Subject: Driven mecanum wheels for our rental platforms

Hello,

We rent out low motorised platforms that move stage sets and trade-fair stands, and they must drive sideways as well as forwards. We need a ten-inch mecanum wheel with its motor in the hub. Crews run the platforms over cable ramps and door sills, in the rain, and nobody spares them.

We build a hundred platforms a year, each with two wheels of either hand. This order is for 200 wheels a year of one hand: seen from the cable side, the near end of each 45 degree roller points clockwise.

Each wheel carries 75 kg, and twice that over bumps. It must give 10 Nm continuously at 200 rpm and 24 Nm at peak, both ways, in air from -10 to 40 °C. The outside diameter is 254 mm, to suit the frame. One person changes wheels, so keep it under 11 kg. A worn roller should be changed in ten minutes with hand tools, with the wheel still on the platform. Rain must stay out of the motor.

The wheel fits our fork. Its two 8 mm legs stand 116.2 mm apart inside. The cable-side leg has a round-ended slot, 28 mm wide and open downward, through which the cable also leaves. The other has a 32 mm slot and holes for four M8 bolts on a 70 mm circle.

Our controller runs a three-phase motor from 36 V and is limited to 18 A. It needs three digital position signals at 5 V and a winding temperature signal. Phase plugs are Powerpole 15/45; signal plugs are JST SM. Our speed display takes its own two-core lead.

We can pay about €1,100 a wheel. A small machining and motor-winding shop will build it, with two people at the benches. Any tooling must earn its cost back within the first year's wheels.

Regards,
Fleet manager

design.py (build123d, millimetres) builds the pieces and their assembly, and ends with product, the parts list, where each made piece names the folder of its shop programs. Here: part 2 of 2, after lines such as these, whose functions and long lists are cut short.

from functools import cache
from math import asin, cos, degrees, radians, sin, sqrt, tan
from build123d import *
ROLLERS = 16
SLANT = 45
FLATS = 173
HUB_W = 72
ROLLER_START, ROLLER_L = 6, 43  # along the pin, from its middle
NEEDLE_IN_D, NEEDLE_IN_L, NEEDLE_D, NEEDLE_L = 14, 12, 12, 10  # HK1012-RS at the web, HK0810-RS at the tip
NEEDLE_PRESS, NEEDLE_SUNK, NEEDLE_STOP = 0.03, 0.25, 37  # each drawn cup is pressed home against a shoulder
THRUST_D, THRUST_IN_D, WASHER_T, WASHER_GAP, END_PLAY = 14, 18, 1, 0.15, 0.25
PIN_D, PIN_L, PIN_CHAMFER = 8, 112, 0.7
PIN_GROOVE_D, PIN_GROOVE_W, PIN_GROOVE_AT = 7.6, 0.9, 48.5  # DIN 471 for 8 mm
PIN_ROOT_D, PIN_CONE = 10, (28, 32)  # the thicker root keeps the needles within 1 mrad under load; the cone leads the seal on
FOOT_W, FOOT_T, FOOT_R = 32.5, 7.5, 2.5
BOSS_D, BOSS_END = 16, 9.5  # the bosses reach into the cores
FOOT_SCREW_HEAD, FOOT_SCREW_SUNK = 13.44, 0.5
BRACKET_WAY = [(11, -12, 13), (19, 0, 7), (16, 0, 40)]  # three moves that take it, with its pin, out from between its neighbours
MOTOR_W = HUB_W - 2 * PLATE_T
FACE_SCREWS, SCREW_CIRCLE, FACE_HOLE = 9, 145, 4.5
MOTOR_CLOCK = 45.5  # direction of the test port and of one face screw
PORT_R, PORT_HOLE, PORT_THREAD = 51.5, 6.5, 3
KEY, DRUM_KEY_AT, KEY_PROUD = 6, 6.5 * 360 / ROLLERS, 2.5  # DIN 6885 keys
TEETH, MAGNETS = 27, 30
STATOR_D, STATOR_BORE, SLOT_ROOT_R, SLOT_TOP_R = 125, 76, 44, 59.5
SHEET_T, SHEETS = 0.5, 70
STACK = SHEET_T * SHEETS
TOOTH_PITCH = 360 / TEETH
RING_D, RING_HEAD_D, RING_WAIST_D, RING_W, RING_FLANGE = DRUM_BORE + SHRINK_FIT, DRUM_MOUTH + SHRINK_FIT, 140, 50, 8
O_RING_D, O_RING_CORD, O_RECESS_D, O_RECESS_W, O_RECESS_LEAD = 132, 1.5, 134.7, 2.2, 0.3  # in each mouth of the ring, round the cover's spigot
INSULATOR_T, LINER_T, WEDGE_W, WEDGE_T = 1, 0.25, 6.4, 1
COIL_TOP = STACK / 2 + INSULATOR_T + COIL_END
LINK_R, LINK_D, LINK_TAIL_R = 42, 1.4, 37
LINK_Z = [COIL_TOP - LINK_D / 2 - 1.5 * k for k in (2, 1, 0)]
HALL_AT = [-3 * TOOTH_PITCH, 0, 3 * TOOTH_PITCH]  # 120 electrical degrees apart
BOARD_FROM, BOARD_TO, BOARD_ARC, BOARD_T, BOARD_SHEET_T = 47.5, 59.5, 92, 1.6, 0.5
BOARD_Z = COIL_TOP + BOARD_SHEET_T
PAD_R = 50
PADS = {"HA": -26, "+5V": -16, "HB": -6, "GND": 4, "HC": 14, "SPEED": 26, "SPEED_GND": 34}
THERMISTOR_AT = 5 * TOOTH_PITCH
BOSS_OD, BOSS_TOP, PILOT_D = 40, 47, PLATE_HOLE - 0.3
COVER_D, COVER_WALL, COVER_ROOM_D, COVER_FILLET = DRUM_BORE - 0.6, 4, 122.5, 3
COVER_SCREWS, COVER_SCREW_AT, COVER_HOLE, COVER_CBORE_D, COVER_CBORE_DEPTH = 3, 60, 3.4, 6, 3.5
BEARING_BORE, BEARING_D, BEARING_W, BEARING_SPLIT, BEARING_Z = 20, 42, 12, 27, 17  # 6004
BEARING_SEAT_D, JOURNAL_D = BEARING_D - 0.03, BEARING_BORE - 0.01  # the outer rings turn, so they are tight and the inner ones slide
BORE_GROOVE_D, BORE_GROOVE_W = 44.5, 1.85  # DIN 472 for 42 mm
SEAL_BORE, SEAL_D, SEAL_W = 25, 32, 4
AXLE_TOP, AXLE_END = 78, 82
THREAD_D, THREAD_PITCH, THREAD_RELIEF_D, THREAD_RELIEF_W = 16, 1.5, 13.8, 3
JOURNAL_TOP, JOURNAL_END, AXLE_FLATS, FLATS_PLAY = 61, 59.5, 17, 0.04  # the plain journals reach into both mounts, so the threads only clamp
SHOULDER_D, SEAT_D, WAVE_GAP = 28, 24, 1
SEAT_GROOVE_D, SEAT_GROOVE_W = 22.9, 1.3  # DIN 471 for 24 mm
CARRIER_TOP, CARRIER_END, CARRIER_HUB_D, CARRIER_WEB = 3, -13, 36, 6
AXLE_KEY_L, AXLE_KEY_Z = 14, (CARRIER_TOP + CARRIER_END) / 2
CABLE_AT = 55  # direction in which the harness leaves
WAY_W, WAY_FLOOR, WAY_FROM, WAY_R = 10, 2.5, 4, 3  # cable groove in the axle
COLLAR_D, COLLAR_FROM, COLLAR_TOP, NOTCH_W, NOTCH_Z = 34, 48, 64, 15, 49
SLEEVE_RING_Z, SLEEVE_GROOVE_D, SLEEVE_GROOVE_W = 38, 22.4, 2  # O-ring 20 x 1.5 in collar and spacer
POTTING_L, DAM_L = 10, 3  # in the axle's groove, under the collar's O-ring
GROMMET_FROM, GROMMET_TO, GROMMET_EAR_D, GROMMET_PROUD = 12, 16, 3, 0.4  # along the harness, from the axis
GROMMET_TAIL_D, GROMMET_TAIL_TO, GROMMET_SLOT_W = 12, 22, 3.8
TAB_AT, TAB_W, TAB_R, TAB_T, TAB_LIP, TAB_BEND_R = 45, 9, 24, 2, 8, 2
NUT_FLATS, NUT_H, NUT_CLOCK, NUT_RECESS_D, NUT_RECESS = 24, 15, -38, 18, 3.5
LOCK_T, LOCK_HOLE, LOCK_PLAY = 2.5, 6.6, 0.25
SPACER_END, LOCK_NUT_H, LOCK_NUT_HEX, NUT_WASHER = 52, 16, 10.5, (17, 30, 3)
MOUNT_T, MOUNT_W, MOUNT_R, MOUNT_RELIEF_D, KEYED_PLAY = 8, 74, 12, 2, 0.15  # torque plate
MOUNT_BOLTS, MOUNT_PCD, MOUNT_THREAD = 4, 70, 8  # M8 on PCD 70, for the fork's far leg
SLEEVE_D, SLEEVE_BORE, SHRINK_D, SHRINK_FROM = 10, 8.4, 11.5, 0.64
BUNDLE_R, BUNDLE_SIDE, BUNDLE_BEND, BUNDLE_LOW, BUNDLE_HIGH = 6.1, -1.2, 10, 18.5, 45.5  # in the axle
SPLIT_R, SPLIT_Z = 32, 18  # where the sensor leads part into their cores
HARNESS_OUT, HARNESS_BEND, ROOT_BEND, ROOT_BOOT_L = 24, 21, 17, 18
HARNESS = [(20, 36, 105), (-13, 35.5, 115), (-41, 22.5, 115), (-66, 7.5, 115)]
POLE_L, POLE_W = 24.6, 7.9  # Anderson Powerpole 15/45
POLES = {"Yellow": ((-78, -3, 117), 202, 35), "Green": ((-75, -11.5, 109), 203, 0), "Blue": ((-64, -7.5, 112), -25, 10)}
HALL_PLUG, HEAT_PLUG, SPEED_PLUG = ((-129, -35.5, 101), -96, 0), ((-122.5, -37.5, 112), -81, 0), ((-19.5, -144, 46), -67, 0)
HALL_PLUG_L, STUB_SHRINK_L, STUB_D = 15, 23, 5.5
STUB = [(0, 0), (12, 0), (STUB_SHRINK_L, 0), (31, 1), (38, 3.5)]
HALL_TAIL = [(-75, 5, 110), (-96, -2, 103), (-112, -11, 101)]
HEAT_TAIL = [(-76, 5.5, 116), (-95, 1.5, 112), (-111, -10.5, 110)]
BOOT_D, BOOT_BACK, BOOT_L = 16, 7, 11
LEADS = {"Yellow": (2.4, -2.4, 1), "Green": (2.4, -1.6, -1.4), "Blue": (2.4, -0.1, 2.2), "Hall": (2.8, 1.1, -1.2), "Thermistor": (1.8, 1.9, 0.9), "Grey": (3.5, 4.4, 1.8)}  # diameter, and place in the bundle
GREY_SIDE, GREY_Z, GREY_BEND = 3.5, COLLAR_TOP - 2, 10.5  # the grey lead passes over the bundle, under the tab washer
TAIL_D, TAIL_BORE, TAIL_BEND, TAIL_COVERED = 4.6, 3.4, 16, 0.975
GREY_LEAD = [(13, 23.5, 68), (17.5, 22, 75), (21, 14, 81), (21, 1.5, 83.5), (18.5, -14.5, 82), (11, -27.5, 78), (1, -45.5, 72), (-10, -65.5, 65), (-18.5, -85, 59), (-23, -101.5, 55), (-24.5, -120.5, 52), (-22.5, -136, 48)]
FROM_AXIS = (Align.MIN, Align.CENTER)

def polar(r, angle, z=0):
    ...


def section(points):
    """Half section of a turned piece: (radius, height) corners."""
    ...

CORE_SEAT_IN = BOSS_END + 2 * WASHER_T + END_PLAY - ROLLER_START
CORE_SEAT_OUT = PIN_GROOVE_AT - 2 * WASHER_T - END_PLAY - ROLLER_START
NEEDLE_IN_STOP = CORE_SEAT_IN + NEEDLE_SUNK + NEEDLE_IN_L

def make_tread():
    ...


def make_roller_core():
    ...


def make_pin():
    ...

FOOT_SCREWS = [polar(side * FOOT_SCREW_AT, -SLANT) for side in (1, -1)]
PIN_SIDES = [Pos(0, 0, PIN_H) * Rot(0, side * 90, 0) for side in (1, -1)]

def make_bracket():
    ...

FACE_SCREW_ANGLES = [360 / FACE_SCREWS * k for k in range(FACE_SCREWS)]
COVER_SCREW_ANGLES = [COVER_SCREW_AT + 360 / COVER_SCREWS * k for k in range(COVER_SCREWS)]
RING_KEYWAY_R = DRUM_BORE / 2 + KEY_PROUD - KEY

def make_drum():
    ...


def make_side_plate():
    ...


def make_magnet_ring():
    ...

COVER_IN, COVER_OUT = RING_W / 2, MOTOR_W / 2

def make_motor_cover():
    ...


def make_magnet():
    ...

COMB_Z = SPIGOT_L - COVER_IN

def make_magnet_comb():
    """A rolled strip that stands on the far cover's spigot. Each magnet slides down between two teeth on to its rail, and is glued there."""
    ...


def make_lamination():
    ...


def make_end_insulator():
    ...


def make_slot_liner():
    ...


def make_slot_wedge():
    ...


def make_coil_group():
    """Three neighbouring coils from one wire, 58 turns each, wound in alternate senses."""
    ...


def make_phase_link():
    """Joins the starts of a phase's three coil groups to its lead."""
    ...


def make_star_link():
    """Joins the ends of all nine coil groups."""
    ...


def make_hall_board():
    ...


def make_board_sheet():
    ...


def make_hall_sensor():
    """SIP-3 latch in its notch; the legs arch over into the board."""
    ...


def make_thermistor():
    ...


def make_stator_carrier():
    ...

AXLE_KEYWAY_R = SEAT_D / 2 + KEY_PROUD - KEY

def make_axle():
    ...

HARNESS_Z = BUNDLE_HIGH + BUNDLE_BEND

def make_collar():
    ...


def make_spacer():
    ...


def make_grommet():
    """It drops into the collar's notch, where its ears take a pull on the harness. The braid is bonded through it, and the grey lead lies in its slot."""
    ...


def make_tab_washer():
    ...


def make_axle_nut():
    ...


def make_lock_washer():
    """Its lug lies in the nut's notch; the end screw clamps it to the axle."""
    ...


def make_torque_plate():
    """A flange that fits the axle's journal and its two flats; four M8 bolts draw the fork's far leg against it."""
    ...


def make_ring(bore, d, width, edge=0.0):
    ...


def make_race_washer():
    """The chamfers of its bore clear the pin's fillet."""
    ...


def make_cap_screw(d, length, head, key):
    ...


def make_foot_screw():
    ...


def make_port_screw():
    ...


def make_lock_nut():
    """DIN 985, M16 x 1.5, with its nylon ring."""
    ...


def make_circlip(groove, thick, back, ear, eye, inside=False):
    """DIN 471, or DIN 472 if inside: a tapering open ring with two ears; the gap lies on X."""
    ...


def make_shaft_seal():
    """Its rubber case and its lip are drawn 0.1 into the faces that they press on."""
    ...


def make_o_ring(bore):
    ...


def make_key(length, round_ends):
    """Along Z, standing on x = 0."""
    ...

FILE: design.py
def make_pole_plug():
    """Powerpole housing with its contact: the wire enters at x = 0."""
    half, waist = POLE_W / 2, 14.6
    with BuildPart() as plug:
        Box(POLE_L, POLE_W, POLE_W, align=(*FROM_AXIS, Align.CENTER))
        fillet(plug.edges().filter_by(Axis.X), 0.4)
        with Locations((1, 0, half), (1, half, 0)):  # dovetail tongues
            with Locations((5.5, 0, 0)):
                Box(11, 1, 1)
        with Locations((6.5, 0, half)):
            Box(11, 4, 1)
        with Locations((6.5, half, 0)):
            Box(11, 1, 4)
        with Locations((6, 0, -half)):  # and their grooves
            Box(12, 4.2, 1.1, mode=Mode.SUBTRACT)
        with Locations((6, -half, 0)):
            Box(12, 1.1, 4.2, mode=Mode.SUBTRACT)
        with Locations((waist, half, 0), (waist, -half, 0)):  # seats of the locking pin
            Cylinder(1.2, 2 * POLE_W, mode=Mode.SUBTRACT)
        with Locations((POLE_L, 0, -half)):  # the mating half's hood goes here
            Box(16, POLE_W, 6.6, mode=Mode.SUBTRACT)
        with Locations((POLE_L, 0, 1.2)):
            Box(15, POLE_W - 1.6, 3.9, mode=Mode.SUBTRACT)
        with Locations((POLE_L - 4.5, 0, -1.6)):  # contact tongue
            Box(8, 5.6, 1.6)
        Box(6, 5.2, 5.2, mode=Mode.SUBTRACT)
    return plug.part


def make_signal_plug(poles, length):
    """JST SM housing, 2.5 mm pitch, lying on its edge, with its latch: the lead enters at x = 0."""
    wide, thick = 2.5 * poles + 1, 5.5
    with BuildPart() as plug:
        Box(length, thick, wide, align=(*FROM_AXIS, Align.CENTER))
        with Locations((length - 4, 0, 0)):
            Box(8, thick + 2.5, wide + 1.5)
        fillet(plug.edges().filter_by(Axis.X), 0.5)
        with Locations((length / 2 + 1, -thick / 2 - 2.2, 0)):
            Box(length - 6, 1.2, 4)
        with Locations((length - 4, -thick / 2 - 2.4, 0)):
            Box(3, 3.6, 4)
        with Locations((length, 0, 0)):
            Box(10, thick, wide - 0.5, mode=Mode.SUBTRACT)
    return plug.part


def make_stub_boot():
    with BuildPart() as boot:
        revolve(section([(STUB_D / 2, 0), (5.5, 0), (5.5, 2), (4.2, 6), (3.8, STUB_SHRINK_L), (STUB_D / 2, STUB_SHRINK_L)]), Axis.Z)
    return boot.part


def make_breakout_boot():
    bore, lap = SHRINK_D / 2 + 0.05, 4
    with BuildPart() as boot:
        revolve(section([(bore, 0), (bore + 0.7, 0), (bore + 0.7, lap), (BOOT_D / 2, BOOT_L), (BOOT_D / 2 - 0.7, BOOT_L), (bore, lap)]), Axis.Z)
    return boot.part


def make_way_filling(length):
    """What fills the axle's groove round the leads, flush with the journal: the potting, and the dam at each of its ends."""
    with BuildPart() as filling:
        with BuildSketch():
            Circle(JOURNAL_D / 2)
            with Locations((WAY_FLOOR, 0)):
                Rectangle(JOURNAL_D, WAY_W, align=FROM_AXIS, mode=Mode.INTERSECT)
            for d, side, up in LEADS.values():
                with Locations((BUNDLE_R - up, BUNDLE_SIDE + side)):
                    Circle(d / 2 - 0.05, mode=Mode.SUBTRACT)
        extrude(amount=length / 2, both=True)
    return filling.part


# ---------------------------------------------------------------- harness
def from_stator(x, y, z):
    return Vector(x, y, z).rotate(Axis.Z, CABLE_AT)


def plug_place(at, heading, roll):
    return Pos(*at) * Rot(0, 0, heading) * Rot(roll, 0, 0)


@cache
def harness_way():
    start, corner = (from_stator(x, BUNDLE_SIDE, HARNESS_Z) for x in (GROMMET_FROM, BUNDLE_R + BUNDLE_BEND + HARNESS_OUT))
    return Wire(FilletPolyline(start, corner, *HARNESS, radius=[ROOT_BEND] + [HARNESS_BEND] * (len(HARNESS) - 1)).edges())


def along_harness(start, length):
    way = harness_way()
    return way.trim(start / way.length, (start + length) / way.length)


def tail_way(points, plug):
    at, heading, _ = plug
    return Wire(FilletPolyline(*points, Vector(at) - polar(9, heading), at, radius=TAIL_BEND).edges())


def make_sleeve(way, bore, d):
    with BuildPart() as sleeve:
        with BuildSketch(Plane(way @ 0, z_dir=way % 0)):
            Circle(d / 2)
            Circle(bore / 2, mode=Mode.SUBTRACT)
        sweep(path=way)
    return sleeve.part


def under_bearing(lead):
    """A lead's way into the axle's groove, along it and round into the collar's notch."""
    _, side, up = LEADS[lead]
    r, y, turn = BUNDLE_BEND + up, BUNDLE_SIDE + side, BUNDLE_R + BUNDLE_BEND
    low = [from_stator(turn - r * sin(radians(a)), y, BUNDLE_LOW - r * cos(radians(a))) for a in (0, 30, 60, 90)]
    run = [from_stator(turn - r, y, BUNDLE_LOW + (BUNDLE_HIGH - BUNDLE_LOW) * k / 4) for k in (1, 2, 3)]
    if lead == "Grey":
        high = [from_stator(turn - r + GREY_BEND * (1 - cos(radians(a))), GREY_SIDE if a > 60 else y, GREY_Z - GREY_BEND * (1 - sin(radians(a)))) for a in (0, 30, 60, 90)]
        return low + run + [from_stator(turn - r, y, BUNDLE_HIGH)] + high + [from_stator(GROMMET_TAIL_TO - 1, GREY_SIDE, GREY_Z + 1.2)]
    return low + run + [from_stator(turn - r * cos(radians(a)), y, BUNDLE_HIGH + r * sin(radians(a))) for a in (0, 30, 60, 90)]


def in_sleeve(lead):
    _, side, up = LEADS[lead]
    way, across, points = harness_way(), polar(1, CABLE_AT + 90), []
    for k in range(1, 21):
        along = way % (k / 20)
        across = (across - along * across.dot(along)).normalized()
        points.append(way @ (k / 20) + across * side + along.cross(across) * up)
    return points


def cable(d, finish, points):
    """A smooth cable through the points, on the axle's body."""
    way = Edge.make_spline(points)
    stops = [k / max(round(way.length / 6), 3) for k in range(max(round(way.length / 6), 3) + 1)]
    return {"d": d, "finish": finish, "through": [["axle", [round(v, 2) for v in way @ t + Vector(0, 0, AXLE_END)], [round(v, 3) for v in way % t]] for t in stops]}


def inside(*points):
    """(radius, angle from the cable way, height) in the motor."""
    return [polar(r, CABLE_AT + angle, z) for r, angle, z in points]


def phase_lead(phase, colour, level, *swing):
    d, side, up = LEADS[colour]
    end, z = (3 * phase - 1) * TOOTH_PITCH - 120 * (1 + phase // 2), LINK_Z[phase]
    climb = [(LINK_TAIL_R, end, z), (33, end + 12, z), (30.5, end + 26, z - 2.5), (30.3, end + 42, (z + level) / 2 - 1.5)]
    round_hub = [(30.3, angle, level) for angle in range(round(end) + 60, -50, 20)]
    at, heading, _ = POLES[colour]
    leave = [(28.3, -32, level), (22.5, -15 + 1.5 * side, (level + BUNDLE_LOW - BUNDLE_BEND - up) / 2)]
    ends = [*map(Vector, swing), Vector(at), Vector(at) + polar(3, heading)]
    return cable(d, f"{colour.lower()} plastic", inside(*climb, *round_hub, *leave) + under_bearing(colour) + in_sleeve(colour) + ends)


def pad_wire(pad, colour, start):
    top, angle = BOARD_Z + BOARD_T + 0.5, PADS[pad]
    return cable(1, f"{colour} plastic", inside((SPLIT_R, start, SPLIT_Z), (33.8, start + 0.1 * (angle - start), 21.6), (39, (start + angle) / 2, top - 1.4), (45.5, angle - 0.08 * (angle - start), top), (PAD_R, angle, top)))


def tail(points, plug):
    way = tail_way(points, plug)
    return [way @ (k / 8) for k in range(9)]


if __name__ == "__main__":
    MIDDLE = Pos(0, 0, AXLE_END)
    OVER = Rot(180, 0, 0)
    STATOR, MOTOR, KEYED = (MIDDLE * Rot(0, 0, angle) for angle in (CABLE_AT, MOTOR_CLOCK, DRUM_KEY_AT))
    SIDES = [MOTOR, MOTOR * OVER]  # cable side, far side
    FEET = [MIDDLE * Rot(0, 0, -360 / ROLLERS * k) * Plane((0, FLATS / 2, 0), (sin(radians(SLANT)), 0, cos(radians(SLANT))), (0, 1, 0)).location for k in range(ROLLERS)]
    HALVES = [foot * side for foot in FEET for side in PIN_SIDES]
    SLOTS = [STATOR * Rot(0, 0, TOOTH_PITCH * (k + 0.5)) for k in range(TEETH)]
    NUT = MIDDLE * Rot(0, 0, NUT_CLOCK)
    STUB_END = MIDDLE * plug_place(*HALL_PLUG) * Pos(HALL_PLUG_L + 1.2, 0, 0) * Rot(0, 90, 0)
    BREAKOUT = MIDDLE * Plane(harness_way() @ 1, z_dir=harness_way() % 1).offset(-BOOT_BACK).location

    def up(z):
        return Pos(0, 0, z)

    bracket, pin, core, tread = make_bracket(), make_pin(), make_roller_core(), make_tread()
    plate, cover, magnet = make_side_plate(), make_motor_cover(), make_magnet()
    lamination, insulator, liner, wedge = make_lamination(), make_end_insulator(), make_slot_liner(), make_slot_wedge()
    coils, link, sensor, pole = make_coil_group(), make_phase_link(), make_hall_sensor(), make_pole_plug()
    needle, inner_needle = make_ring(PIN_D + 0.03, NEEDLE_D, NEEDLE_L, 0.4), make_ring(PIN_ROOT_D + 0.03, NEEDLE_IN_D, NEEDLE_IN_L, 0.4)
    thrust, retainer = make_ring(PIN_D + 0.4, THRUST_D, WASHER_T), make_ring(PIN_D + 0.1, THRUST_D, WASHER_T)
    inner_thrust, race = make_ring(PIN_ROOT_D + 0.4, THRUST_IN_D, WASHER_T), make_race_washer()
    pin_clip, bore_clip = make_circlip(PIN_GROOVE_D, 0.8, 1.5, 3, 1.2), make_circlip(BORE_GROOVE_D, 1.75, 4.1, 5.9, 2.5, inside=True)
    inner, outer = make_ring(BEARING_BORE, BEARING_SPLIT, BEARING_W), make_ring(BEARING_SPLIT + 0.1, BEARING_D, BEARING_W, 0.3)
    seal, o_ring, sleeve_ring, port_screw = make_shaft_seal(), make_o_ring(O_RING_D), make_o_ring(BEARING_BORE), make_port_screw()
    face_screw, cover_screw, foot_screw = make_cap_screw(4, 20, 7, 3), make_cap_screw(3, 12, 5.5, 2.5), make_foot_screw()
    dam = make_way_filling(DAM_L)

    assembly = Compound(children=[
        STATOR * make_axle(),  # Axle-1
        STATOR * Pos(AXLE_KEYWAY_R, 0, AXLE_KEY_Z) * make_key(AXLE_KEY_L, True),  # Axle key-1
        STATOR * make_stator_carrier(),  # Stator carrier-1
        STATOR * up(CARRIER_END - 1.2) * Rot(0, 0, 180) * make_circlip(SEAT_GROOVE_D, 1.2, 3, 4.4, 2),  # Carrier circlip-1
        *[STATOR * up(-STACK / 2 + SHEET_T * k) * lamination for k in range(SHEETS)],  # Lamination
        *[STATOR * up(z) * insulator for z in (STACK / 2, -STACK / 2 - INSULATOR_T)],  # End insulator
        *[slot * liner for slot in SLOTS],  # Slot liner
        *[STATOR * Rot(0, 0, 3 * TOOTH_PITCH * k) * coils for k in range(TEETH // 3)],  # Coil group
        *[slot * Pos(SLOT_TOP_R - WEDGE_T / 2, 0, 0) * wedge for slot in SLOTS],  # Slot wedge
        *[STATOR * Rot(0, 0, 3 * TOOTH_PITCH * k - 120 * (1 + k // 2)) * up(z) * link for k, z in enumerate(LINK_Z)],  # Phase link
        STATOR * up(-LINK_Z[1]) * make_star_link(),  # Star link-1
        STATOR * up(COIL_TOP) * make_board_sheet(),  # Board sheet-1
        STATOR * up(BOARD_Z) * make_hall_board(),  # Hall board-1
        *[STATOR * Rot(0, 0, angle) * sensor for angle in HALL_AT],  # Hall sensor
        STATOR * Rot(0, 0, THERMISTOR_AT) * Pos(PAD_R + 2, 0, COIL_TOP) * make_thermistor(),  # Thermistor-1
        STATOR * up(BEARING_Z - WAVE_GAP) * make_ring(BEARING_BORE + 0.4, BEARING_SPLIT - 0.2, WAVE_GAP),  # Wave washer-1
        *[side * up(BEARING_Z) * inner for side in SIDES],  # Bearing inner ring
        STATOR * make_collar(),  # Collar-1
        MIDDLE * Rot(0, 0, TAB_AT) * up(COLLAR_TOP) * make_tab_washer(),  # Tab washer-1
        NUT * up(COLLAR_TOP + TAB_T) * make_axle_nut(),  # Axle nut-1
        NUT * up(AXLE_TOP) * make_lock_washer(),  # Lock washer-1
        NUT * up(AXLE_TOP + LOCK_T) * make_ring(6.4, 12, 1.6),  # End washer-1
        MIDDLE * Rot(0, 0, 24) * up(AXLE_TOP + LOCK_T + 1.6) * make_cap_screw(6, 12, 10, 5),  # End screw-1
        STATOR * OVER * make_spacer(),  # Spacer-1
        *[side * up(SLEEVE_RING_Z) * sleeve_ring for side in SIDES],  # Sleeve O ring
        STATOR * up(-SPACER_END - MOUNT_T) * make_torque_plate(),  # Torque plate-1
        STATOR * OVER * up(SPACER_END + MOUNT_T) * make_ring(*NUT_WASHER),  # Nut washer-1
        STATOR * OVER * up(SPACER_END + MOUNT_T + NUT_WASHER[2]) * make_lock_nut(),  # Lock nut-1
        STATOR * make_grommet(),  # Grommet-1
        MIDDLE * make_sleeve(along_harness(GROMMET_TAIL_TO - GROMMET_FROM, ROOT_BOOT_L), SLEEVE_D + 0.1, SHRINK_D),  # Root boot-1
        MIDDLE * make_sleeve(harness_way().trim(0, SHRINK_FROM + 0.04), SLEEVE_BORE, SLEEVE_D),  # Braided sleeve-1
        MIDDLE * make_sleeve(harness_way().trim(SHRINK_FROM, 1), SLEEVE_D + 0.1, SHRINK_D),  # Heat shrink-1
        BREAKOUT * make_breakout_boot(),  # Breakout boot-1
        STATOR * up(SLEEVE_RING_Z) * make_way_filling(POTTING_L),  # Potting-1
        *[STATOR * up(SLEEVE_RING_Z + side * (POTTING_L + DAM_L) / 2) * dam for side in (1, -1)],  # Potting dam
        MIDDLE * plug_place(*POLES["Yellow"]) * pole,  # Yellow plug-1
        MIDDLE * plug_place(*POLES["Green"]) * pole,  # Green plug-1
        MIDDLE * plug_place(*POLES["Blue"]) * pole,  # Blue plug-1
        MIDDLE * make_sleeve(tail_way(HALL_TAIL, HALL_PLUG).trim(0, TAIL_COVERED), TAIL_BORE, TAIL_D),  # Hall sleeve-1
        MIDDLE * plug_place(*HALL_PLUG) * make_signal_plug(5, HALL_PLUG_L),  # Hall plug-1
        STUB_END * make_stub_boot(),  # Stub boot-1
        MIDDLE * make_sleeve(tail_way(HEAT_TAIL, HEAT_PLUG).trim(0, TAIL_COVERED), TAIL_BORE, TAIL_D),  # Thermistor sleeve-1
        MIDDLE * plug_place(*HEAT_PLUG) * make_signal_plug(2, 21),  # Thermistor plug-1
        MIDDLE * plug_place(*SPEED_PLUG) * make_signal_plug(2, HALL_PLUG_L),  # Display plug-1
        KEYED * make_magnet_ring(),  # Magnet ring-1
        MOTOR * up(COMB_Z) * make_magnet_comb(),  # Magnet comb-1
        *[MOTOR * Rot(0, 0, 360 / MAGNETS * k) * magnet for k in range(MAGNETS)],  # Magnet
        *[side * cover for side in SIDES],  # Motor cover
        *[side * up(BEARING_Z) * outer for side in SIDES],  # Bearing outer ring
        *[side * up(BEARING_Z - 1.75) * bore_clip for side in SIDES],  # Bearing circlip
        *[side * up(BOSS_TOP - SEAL_W) * seal for side in SIDES],  # Shaft seal
        *[side * up(COVER_IN - O_RECESS_W / 2) * o_ring for side in SIDES],  # O ring
        *[side * Pos(PORT_R, 0, COVER_OUT) * port_screw for side in SIDES],  # Port screw
        *[side * Pos(polar(SCREW_CIRCLE / 2, a, COVER_OUT - COVER_CBORE_DEPTH)) * cover_screw for side in SIDES for a in COVER_SCREW_ANGLES],  # Cover screw
        KEYED * Pos(RING_KEYWAY_R, 0, 0) * make_key(RING_W, False),  # Drum key-1
        KEYED * make_drum(),  # Drum-1
        *[MIDDLE * up(z) * plate for z in (MOTOR_W / 2, -HUB_W / 2)],  # Side plate
        *[side * Pos(polar(SCREW_CIRCLE / 2, a, HUB_W / 2)) * face_screw for side in SIDES for a in FACE_SCREW_ANGLES],  # Face screw
        *[foot * bracket for foot in FEET],  # Bracket
        *[foot * Pos(at) * up(FOOT_T - FOOT_SCREW_SUNK) * foot_screw for foot in FEET for at in FOOT_SCREWS],  # Foot screw
        *[foot * PIN_SIDES[0] * pin for foot in FEET],  # Pin

        *[half * up(BOSS_END) * race for half in HALVES],  # Race washer
        *[half * up(PIN_GROOVE_AT - WASHER_T) * retainer for half in HALVES],  # Retaining washer
        *[half * up(PIN_GROOVE_AT) * Rot(0, 0, 90) * pin_clip for half in HALVES],  # Pin circlip
        *[half * up(ROLLER_START) * core for half in HALVES],  # Roller core
        *[half * up(ROLLER_START) * tread for half in HALVES],  # Tread
        *[half * up(ROLLER_START + NEEDLE_STOP - NEEDLE_L) * needle for half in HALVES],  # Needle bearing
        *[half * up(ROLLER_START + NEEDLE_IN_STOP - NEEDLE_IN_L) * inner_needle for half in HALVES],  # Inner needle bearing
        *[half * up(ROLLER_START + CORE_SEAT_OUT) * thrust for half in HALVES],  # Thrust washer
        *[half * up(ROLLER_START + CORE_SEAT_IN - WASHER_T) * inner_thrust for half in HALVES],  # Inner thrust washer
    ])

    def copies(name, count, first=1):
        return [f"{name}-{k}" for k in range(first, first + count)]

    def way_of(place):
        return [round(v, 5) for v in Plane(place).z_dir]

    def made(name, material, finish, **more):
        return {name: {"folder": name.lower().replace(" ", "_"), "material": material, "finish": finish, **more}}

    def axle_thread(male, start, end):
        return {"male": male, "d": THREAD_D, "pitch": THREAD_PITCH, "from": [0, 0, start], "to": [0, 0, end]}

    def screw_thread(d, pitch, length):
        return {"male": True, "d": d, "pitch": pitch, "from": [0, 0, 0], "to": [0, 0, -length]}

    UP, DOWN, HALF_COUNT = [0, 0, 1], [0, 0, -1], 2 * ROLLERS
    HALF_NAMES = [f"roller {k + 1} {side}" for k in range(ROLLERS) for side in ("near", "far")]

    def put(names, way, travel):
        return {"put": [names] if isinstance(names, str) else names, "from": way, "travel": travel}

    def laid(names, how):
        return [{"put": [name], "in_place": how} for name in names]

    def cover_group(n, out):
        into = [-v for v in out]
        return {"group": f"cover {n}", "steps": [
            {"put": [f"Motor cover-{n}"]}, put([f"Bearing outer ring-{n}", f"Bearing inner ring-{n}"], into, 25), put(f"Bearing circlip-{n}", into, 15),
            put(f"Shaft seal-{n}", out, 10), put(f"O ring-{n}", into, 15), put(f"Port screw-{n}", out, 10)]}

    def bracket_steps(k):
        """The pin is pressed in on the bench. The bracket slides in under its neighbours' pins, and down on to its flat."""
        moves = [Plane(FEET[k]).from_local_coords(move) - FEET[k].position for move in BRACKET_WAY]
        return [{"group": f"bracket {k + 1}", "steps": [{"put": [f"Bracket-{k + 1}"]}, put(f"Pin-{k + 1}", way_of(HALVES[2 * k]), 70)]},
                {"put": [f"@bracket {k + 1}"], "path": [[round(v, 3) for v in move] for move in moves]}, put(copies("Foot screw", 2, 2 * k + 1), way_of(FEET[k]), 50)]

    def roller_steps(k):
        out, n = way_of(HALVES[k]), k + 1
        into = [-v for v in out]
        return [put(f"Race washer-{n}", out, 50),
                {"group": HALF_NAMES[k], "steps": [{"put": [f"Roller core-{n}"]}, put(f"Tread-{n}", out, 50),
                                                   put(f"Needle bearing-{n}", into, 42), put(f"Inner needle bearing-{n}", into, 20), put(f"Inner thrust washer-{n}", into, 10), put(f"Thrust washer-{n}", out, 10)]},
                put("@" + HALF_NAMES[k], out, 55), put(f"Retaining washer-{n}", out, 12), put(f"Pin circlip-{n}", out, 12)]

    product = {
        "name": "Ten-inch mecanum wheel with hub motor",
        "yearly": 200,  # of this hand: a hundred sets of four
        "part_of": "four-wheel mecanum vehicle", "stands": False, "mounted": ["Collar-1", "Torque plate-1"],  # one in each leg of the fork
        "pieces": {
            **made("Axle", "alloy steel 42CrMo4", "blackened steel", threads=[axle_thread(True, AXLE_TOP, JOURNAL_TOP + THREAD_RELIEF_W), axle_thread(True, -AXLE_END, -JOURNAL_END - THREAD_RELIEF_W)]),
            **made("Stator carrier", "aluminium 6061-T6", "aluminium"),
            **made("Lamination", "electrical steel M400-50A", "steel"),
            **made("End insulator", "card", "#e8e0c8 plastic"),
            **made("Slot wedge", "phenolic laminate", "#6b4a22 plastic"),  # glass-cloth grade, class F
            **made("Board sheet", "card", "#e8e0c8 plastic"),
            **made("Hall board", "FR4", "green plastic"),
            **made("Collar", "steel C45", "blackened steel"),
            **made("Spacer", "steel C45", "blackened steel"),
            **made("Grommet", "rubber EPDM", "black rubber"),
            **made("Tab washer", "mild steel S235", "blackened steel"),
            **made("Lock washer", "mild steel S235", "blackened steel"),
            **made("Torque plate", "structural steel S355", "zinc steel"),
            **made("Axle nut", "steel C45", "#5a524c steel", threads=[axle_thread(False, 0, NUT_H - NUT_RECESS)]),
            **made("Magnet ring", "mild steel S235", "zinc steel"),
            **made("Magnet comb", "stainless steel 304", "stainless steel"),
            **made("Motor cover", "aluminium A356", "aluminium"),
            **made("Drum", "aluminium 6061-T6", "aluminium"),
            **made("Side plate", "aluminium 6061-T6", "polished aluminium"),
            **made("Bracket", "aluminium 7075-T73", "aluminium"),
            **made("Pin", "case-hardening steel 16MnCr5", "#b3a684 nickel"),
            **made("Roller core", "aluminium 6061-T6", "aluminium"),
            **made("Tread", "rubber NR", "#2b2826 rubber"),  # 90 Shore A
            "Axle key": {"bought": "parallel key DIN 6885 A 6x6x14", "material": "steel C45", "finish": "steel"},
            "Drum key": {"bought": "parallel key DIN 6885 B 6x6x50", "material": "steel C45", "finish": "steel"},
            "Carrier circlip": {"bought": "circlip DIN 471 24x1.2", "material": "spring steel", "finish": "blackened steel", "flexible": True},
            "Bearing circlip": {"bought": "circlip DIN 472 42x1.75", "material": "spring steel", "finish": "blackened steel", "flexible": True},
            "Pin circlip": {"bought": "circlip DIN 471 8x0.8", "material": "spring steel", "finish": "#8a7a58 steel", "flexible": True},
            "Wave washer": {"bought": "wave spring washer 20.4x26.8x0.3, free height 2", "material": "spring steel", "finish": "blackened steel", "flexible": True},  # drawn flat, at its fitted height
            "Slot liner": {"bought": "creased slot liner, aramid paper 0.25 mm, class H", "material": "card", "finish": "#e8e0c8 plastic", "flexible": True},
            # The maker winds the coils and forms the links from bought wire; each is drawn as one solid
            "Coil group": {"bought": "winding of enamelled copper wire 0.6 mm, class F, 3 x 58 turns", "material": "copper", "finish": "copper", "grams": 46},
            "Phase link": {"bought": "enamelled copper wire, 1.4 mm square", "material": "copper", "finish": "copper", "flexible": True},
            "Star link": {"bought": "enamelled copper wire, 1.4 mm square, star point", "material": "copper", "finish": "copper", "flexible": True},
            "Hall sensor": {"bought": "bipolar Hall latch sensor SS41F, SIP-3, 5 V, 150 C", "finish": "black plastic", "grams": 0.1},
            "Thermistor": {"bought": "NTC thermistor 10k, sleeved glass bead, 200 C", "finish": "black plastic", "grams": 0.1},
            "Magnet": {"bought": "neodymium arc magnet N38SH 36x12.7x3, poles alternating", "finish": "nickel", "grams": 10},
            "Bearing inner ring": {"bought": "BEARING 6004"},  # sealed, C3 clearance; balls and seals are left out
            "Bearing outer ring": {"bought": "BEARING 6004"},
            "Shaft seal": {"bought": "shaft seal 25x32x4", "material": "rubber NBR", "finish": "black rubber"},
            "O ring": {"bought": "ORING 132x1.5"},
            "Sleeve O ring": {"bought": "ORING 20x1.5"},
            # The two cups of a half roller have their lip seals outward, and lithium grease between them. Cup, needles and seal are one ring
            "Needle bearing": {"bought": "sealed drawn cup needle bearing HK0810-RS, 8x12x10, greased", "material": "bearing steel 100Cr6", "finish": "steel", "grams": 3},
            "Inner needle bearing": {"bought": "sealed drawn cup needle bearing HK1012-RS, 10x14x12, greased", "material": "bearing steel 100Cr6", "finish": "steel", "grams": 4.2},
            # A thrust washer is bonded to its core and turns with it; its coated face runs on a hardened washer, over 98 mm2 at the tip and 170 mm2 at the web.
            "Thrust washer": {"bought": "thrust washer 8x14x1 (DIN 988 size), PTFE-coated bronze", "material": "phosphor bronze", "finish": "dark grey plastic"},
            "Inner thrust washer": {"bought": "thrust washer 10x18x1, PTFE-coated bronze", "material": "phosphor bronze", "finish": "dark grey plastic"},
            "Retaining washer": {"bought": "hardened and ground shim washer DIN 988 8x14x1", "material": "spring steel", "finish": "blackened steel"},
            "Race washer": {"bought": "hardened and ground washer 10x18x1, bore chamfered", "material": "spring steel", "finish": "blackened steel"},
            # Face, foot and end screws are set with threadlocker.
            "Face screw": {"bought": "ISO4762 M4x20", "finish": "stainless steel"},
            "Cover screw": {"bought": "ISO4762 M3x12"},
            "Foot screw": {"bought": "ISO10642 M6x16", "finish": "blackened steel"},
            "Port screw": {"bought": "self-sealing button head screw M3x4, O-ring under the head", "material": "stainless steel 304", "finish": "blackened steel", "threads": [screw_thread(PORT_THREAD, 0.5, COVER_WALL)]},
            "Nut washer": {"bought": "ISO7089 M16", "finish": "zinc steel"},
            "Lock nut": {"bought": "nylon-insert nut DIN 985 M16x1.5", "material": "steel C45", "finish": "zinc steel", "threads": [axle_thread(False, 0, LOCK_NUT_H)]},  # 60 N m; its insert is drawn as metal
            "End screw": {"bought": "ISO4762 M6x12", "finish": "stainless steel"},
            "End washer": {"bought": "ISO7089 M6", "finish": "blackened steel"},
            "Braided sleeve": {"bought": "braided polyester sleeving 10 mm", "material": "fabric", "finish": "#2e2c2c fabric", "flexible": True},
            "Heat shrink": {"bought": "adhesive-lined heat-shrink tube 12 mm", "material": "TPE", "finish": "#3a3838 rubber", "flexible": True},
            "Root boot": {"bought": "adhesive-lined heat-shrink tube 12 mm, short length", "material": "TPE", "finish": "#2e2c2c rubber", "flexible": True},
            "Hall sleeve": {"bought": "heat-shrink tube 4.8 mm", "material": "TPE", "finish": "#3a3838 rubber", "flexible": True},
            "Thermistor sleeve": {"bought": "heat-shrink tube 4.8 mm, second length", "material": "TPE", "finish": "#4a4848 rubber", "flexible": True},
            "Stub boot": {"bought": "adhesive-lined heat-shrink boot 8 mm", "material": "TPE", "finish": "#4a4a4c rubber", "flexible": True},
            "Breakout boot": {"bought": "adhesive-lined heat-shrink boot 16 mm", "material": "TPE", "finish": "#3a3838 rubber", "flexible": True},
            "Potting": {"bought": "polyurethane potting compound", "material": "TPU", "finish": "black rubber"},  # TPU stands for the poured two-part resin
            "Potting dam": {"bought": "butyl sealing tape, 3 mm", "material": "rubber", "finish": "dark grey rubber"},  # wound round each lead and pressed into the groove
            "Yellow plug": {"bought": "Powerpole PP30 plug, 30 A, yellow", "material": "PC", "finish": "#f5c518 plastic", "grams": 3},
            "Green plug": {"bought": "Powerpole PP30 plug, 30 A, green", "material": "PC", "finish": "#0b6b28 plastic", "grams": 3},
            "Blue plug": {"bought": "Powerpole PP30 plug, 30 A, blue", "material": "PC", "finish": "#74a9e2 plastic", "grams": 3},
            "Hall plug": {"bought": "JST SM plug, 5 poles, 3 A", "material": "PA6", "finish": "black plastic", "grams": 2},  # the stub's mating half is drawn as part of it
            "Thermistor plug": {"bought": "JST SM socket plug, 2 poles, 3 A", "material": "PA6", "finish": "black plastic", "grams": 1},
            "Display plug": {"bought": "JST SM plug, 2 poles, 3 A", "material": "PA6", "finish": "black plastic", "grams": 1},
        },
        "bodies": {
            "axle": ["Axle-1"],
            "hub": [copy for name, count in {
                "Magnet ring": 1, "Magnet comb": 1, "Magnet": MAGNETS, "Motor cover": 2, "Bearing outer ring": 2, "Bearing circlip": 2, "Shaft seal": 2, "O ring": 2, "Port screw": 2,
                "Cover screw": 2 * COVER_SCREWS, "Drum key": 1, "Drum": 1, "Side plate": 2, "Face screw": 2 * FACE_SCREWS, "Bracket": ROLLERS, "Foot screw": HALF_COUNT,
                "Pin": ROLLERS, "Race washer": HALF_COUNT, "Retaining washer": HALF_COUNT, "Pin circlip": HALF_COUNT}.items() for copy in copies(name, count)],
            **{name: [f"{part}-{k + 1}" for part in ("Roller core", "Tread", "Needle bearing", "Inner needle bearing", "Thrust washer", "Inner thrust washer")] for k, name in enumerate(HALF_NAMES)},
        },
        "joins": [
            ["Stator carrier-1", "Axle-1", "press"],  # shrunk on, so that the reversing torque doesn't work the key
            *[[f"Lamination-{n + 1}", f"Lamination-{n}", "glue"] for n in range(1, SHEETS)],  # their bonding varnish is baked on a mandrel
            *[[sheet, "Stator carrier-1", "glue"] for sheet in copies("Lamination", SHEETS)],
            ["End insulator-1", f"Lamination-{SHEETS}", "glue"], ["End insulator-2", "Lamination-1", "glue"],
            *[[f"Slot {part}-{k + 1}", f"Coil group-{(k + 1) % TEETH // 3 + 1}", "glue"] for part in ("liner", "wedge") for k in range(TEETH)],  # the glue is the impregnating varnish
            *[[group, "End insulator-1", "tie"] for group in copies("Coil group", TEETH // 3)],  # wound round teeth, liners and both insulators
            *[[f"Phase link-{k % 3 + 1}", f"Coil group-{k + 1}", "solder"] for k in range(TEETH // 3)],
            *[["Star link-1", group, "solder"] for group in copies("Coil group", TEETH // 3)],
            ["Board sheet-1", "Coil group-1", "glue"], ["Hall board-1", "Board sheet-1", "glue"], ["Thermistor-1", "Coil group-3", "glue"],
            *[[sensor, "Hall board-1", "solder"] for sensor in copies("Hall sensor", 3)],
            *[[sensor, f"Lamination-{SHEETS - 3}", "glue"] for sensor in copies("Hall sensor", 3)],
            *[[magnet, "Magnet ring-1", "glue"] for magnet in ["Magnet comb-1", *copies("Magnet", MAGNETS)]],
            ["Drum-1", "Magnet ring-1", "press"],  # shrunk on; the key clocks the flats to the face screws
            *[[f"{part}-{n}", f"Motor cover-{n}", "press"] for part in ("Bearing outer ring", "Shaft seal") for n in (1, 2)],
            *[[f"Pin-{n}", f"Bracket-{n}", "press"] for n in range(1, ROLLERS + 1)],
            *[[f"Tread-{n}", f"Roller core-{n}", "overmould"] for n in range(1, HALF_COUNT + 1)],
            *[[f"{part}-{n}", f"Roller core-{n}", "press"] for part in ("Needle bearing", "Inner needle bearing") for n in range(1, HALF_COUNT + 1)],
            *[[f"{part}-{n}", f"Roller core-{n}", "glue"] for part in ("Thrust washer", "Inner thrust washer") for n in range(1, HALF_COUNT + 1)],
            *[[filling, "Axle-1", "glue"] for filling in ("Potting-1", *copies("Potting dam", 2))],
            ["Braided sleeve-1", "Grommet-1", "glue"], ["Root boot-1", "Braided sleeve-1", "glue"], ["Heat shrink-1", "Braided sleeve-1", "glue"], ["Breakout boot-1", "Heat shrink-1", "glue"],
        ],
        "joints": [
            {"name": "wheel", "type": "hinge", "on": "axle", "moves": "hub", "at": [0, 0, AXLE_END], "axis": UP},
            *[{"name": name, "type": "hinge", "on": "hub", "moves": name, "at": list((half * up(ROLLER_START + ROLLER_L / 2)).position), "axis": way_of(HALVES[k - k % 2])} for k, (name, half) in enumerate(zip(HALF_NAMES, HALVES))],
        ],
        # Three parallel paths of 174 turns on 15 pole pairs give 1.33 N m/A and 0.68 ohm between leads. Cold: 10 N m at 7.5 A and 200 rpm on 36 V, about 23.5 N m at 18 A. Hot: 180 to 200 rpm and about 22 N m, so the peak of 24 N m is missed.
        # All nine coil groups and all thirty magnets drive; the first of each is named
        "drives": [{"joint": "wheel", "by": ["Coil group-1", "Magnet-1"], "rated": 10, "peak": 24, "speed": 1200, "brake": False}],
        # Battery, fuse, stop contactor, controller and display belong to the vehicle; the cables end at their plugs.
        # 36 V, 7.5 A rated, 18 A peak, from the controller's bridge: yellow, green and blue 1.5 mm2 leads, 30 A plugs, to the three phase links.
        # 5 V, 35 mA, from the controller: five-core lead to the Hall board; three signals go back to its commutation inputs.
        # Winding thermistor: two-core lead to the controller's temperature input. Speed pulses: grey two-core lead from the board to the display.
        # Outside, all leads are clipped along the fork's leg on the collar. Inside, they are laced to the carrier, and potted in the axle's groove before the upper cover goes on.
        # The leads lie on the hot stator, so all cores are insulated with PTFE and all jackets are silicone.
        # Lacing and single cores are left out
        "cables": [
            phase_lead(0, "Yellow", 7.4, (-72, 1, 116.5)),
            phase_lead(1, "Green", 9.9, (-70, -3, 111.5)),
            phase_lead(2, "Blue", 4.9, (-68, -0.5, 113)),
            cable(LEADS["Hall"][0], "black rubber", inside((SPLIT_R, 0, SPLIT_Z), (30.5, 0, 13.7), (27.2, 0, 10.6), (22, 0, 9.2)) + under_bearing("Hall") + in_sleeve("Hall") + tail(HALL_TAIL, HALL_PLUG)),
            *[pad_wire(pad, colour, 0) for pad, colour in zip(PADS, ("yellow", "red", "green", "black", "blue"))],
            cable(LEADS["Thermistor"][0], "black rubber", inside((PAD_R - 1, THERMISTOR_AT, COIL_TOP + 1), (41, THERMISTOR_AT - 1, COIL_TOP + 1.5), (33, THERMISTOR_AT - 10, 21), (31, 42, 11), (30.5, 22, 5.5), (27, 7, 4.6), (21.5, 2, 6.2))
                  + under_bearing("Thermistor") + in_sleeve("Thermistor") + tail(HEAT_TAIL, HEAT_PLUG)),
            cable(LEADS["Grey"][0], "#9a9a94 plastic", inside((SPLIT_R, 14, SPLIT_Z), (28.6, 11, 10.9), (22.5, 9.8, 7.2)) + under_bearing("Grey")
                  + [*map(Vector, GREY_LEAD), Vector(SPEED_PLUG[0])]),
            pad_wire("SPEED", "white", 14), pad_wire("SPEED_GND", "black", 14),
            cable(STUB_D, "#b0aaa8 plastic", [(plug_place(*HALL_PLUG) * Pos(HALL_PLUG_L + x, y, 0)).position for x, y in STUB]),  # cut-off stub of the controller's sensor cable
        ],
        "order": [
            {"group": "stack", "steps": [{"put": ["Lamination-1"]}, *[put(sheet, UP, 5) for sheet in copies("Lamination", SHEETS - 1, 2)]]},
            {"group": "stator", "steps": [
                {"put": ["Stator carrier-1"]}, put("@stack", UP, 40),
                put("End insulator-1", UP, 10), put("End insulator-2", DOWN, 10), put(copies("Slot liner", TEETH), UP, 40),
                *laid(copies("Coil group", TEETH // 3), "wound"), put(copies("Slot wedge", TEETH), UP, 40),
                *laid([*copies("Phase link", 3), "Star link-1"], "tied")]},
            {"put": ["Axle-1"]}, put("Axle key-1", way_of(STATOR * Rot(0, 90, 0)), 10), put("@stator", DOWN, 110), put("Carrier circlip-1", DOWN, 70), put("Wave washer-1", UP, 70),
            put("Board sheet-1", UP, 10), put("Hall board-1", UP, 10), put(copies("Hall sensor", 3), UP, 20), put("Thermistor-1", UP, 10),
            # The axle lies level, groove up: the resin fills the trough between the dams, and a split PTFE sleeve forms it flush with the journal.
            *laid(copies("Potting dam", 2), "wound"), *laid(["Potting-1"], "poured"),
            cover_group(2, DOWN),
            {"group": "rotor", "steps": [
                {"put": ["Magnet ring-1"]}, put("Drum key-1", way_of(KEYED * Rot(0, 90, 0)), 10), put("Drum-1", DOWN, 65),
                put("@cover 2", DOWN, 30), put(copies("Cover screw", COVER_SCREWS, COVER_SCREWS + 1), DOWN, 20),
                put("Magnet comb-1", UP, 60), *[put(magnet, UP, 60) for magnet in copies("Magnet", MAGNETS)]]},
            put("@rotor", DOWN, 125), cover_group(1, UP), put("@cover 1", UP, 70), put(copies("Cover screw", COVER_SCREWS), UP, 20),
            put("Side plate-1", UP, 50), put(copies("Face screw", FACE_SCREWS), UP, 25),
            put("Side plate-2", DOWN, 50), put(copies("Face screw", FACE_SCREWS, FACE_SCREWS + 1), DOWN, 25),
            *[step for k in range(ROLLERS) for step in bracket_steps(k)],
            *[step for k in range(HALF_COUNT) for step in roller_steps(k)],
            {"group": "spacer", "steps": [{"put": ["Spacer-1"]}, put("Sleeve O ring-2", UP, 15)]},
            put("@spacer", DOWN, 55), put("Torque plate-1", DOWN, 35), put("Nut washer-1", DOWN, 25), put("Lock nut-1", DOWN, 25),
            {"group": "collar", "steps": [{"put": ["Collar-1"]}, put("Sleeve O ring-1", DOWN, 15)]},
            put("@collar", UP, 50), put("Grommet-1", UP, 20), *laid(["Braided sleeve-1", "Root boot-1"], "threaded"),
            put("Tab washer-1", UP, 20), put("Axle nut-1", UP, 20), put("Lock washer-1", UP, 10), put("End washer-1", UP, 10), put("End screw-1", UP, 15),
            *laid(["Heat shrink-1", "Breakout boot-1", "Hall sleeve-1", "Thermistor sleeve-1"], "threaded"),
            *[put(f"{name} plug-1", list(polar(1, heading)), 10) for name, (_, heading, _) in {**POLES, "Hall": HALL_PLUG, "Thermistor": HEAT_PLUG, "Display": SPEED_PLUG}.items()],
            put("Stub boot-1", way_of(STUB_END), 10),
        ],
        "show": [
            {"move": {"wheel": 360}, "seconds": 2},
            {"move": {"wheel": 0, **{name: 1440 for name in HALF_NAMES}}, "seconds": 2.5},
            {"move": {"wheel": 180, **{name: 720 for name in HALF_NAMES}}, "seconds": 1.5},
        ],
        "carries": [{"on": ["Tread-1"], "newtons": 750, "way": [0, -1, 0]}],
        "spec": {"grams": 9900, "volts": 36, "watts": 270, "mates": [["Torque plate-1", f"PCD {MOUNT_PCD}"]]},
    }
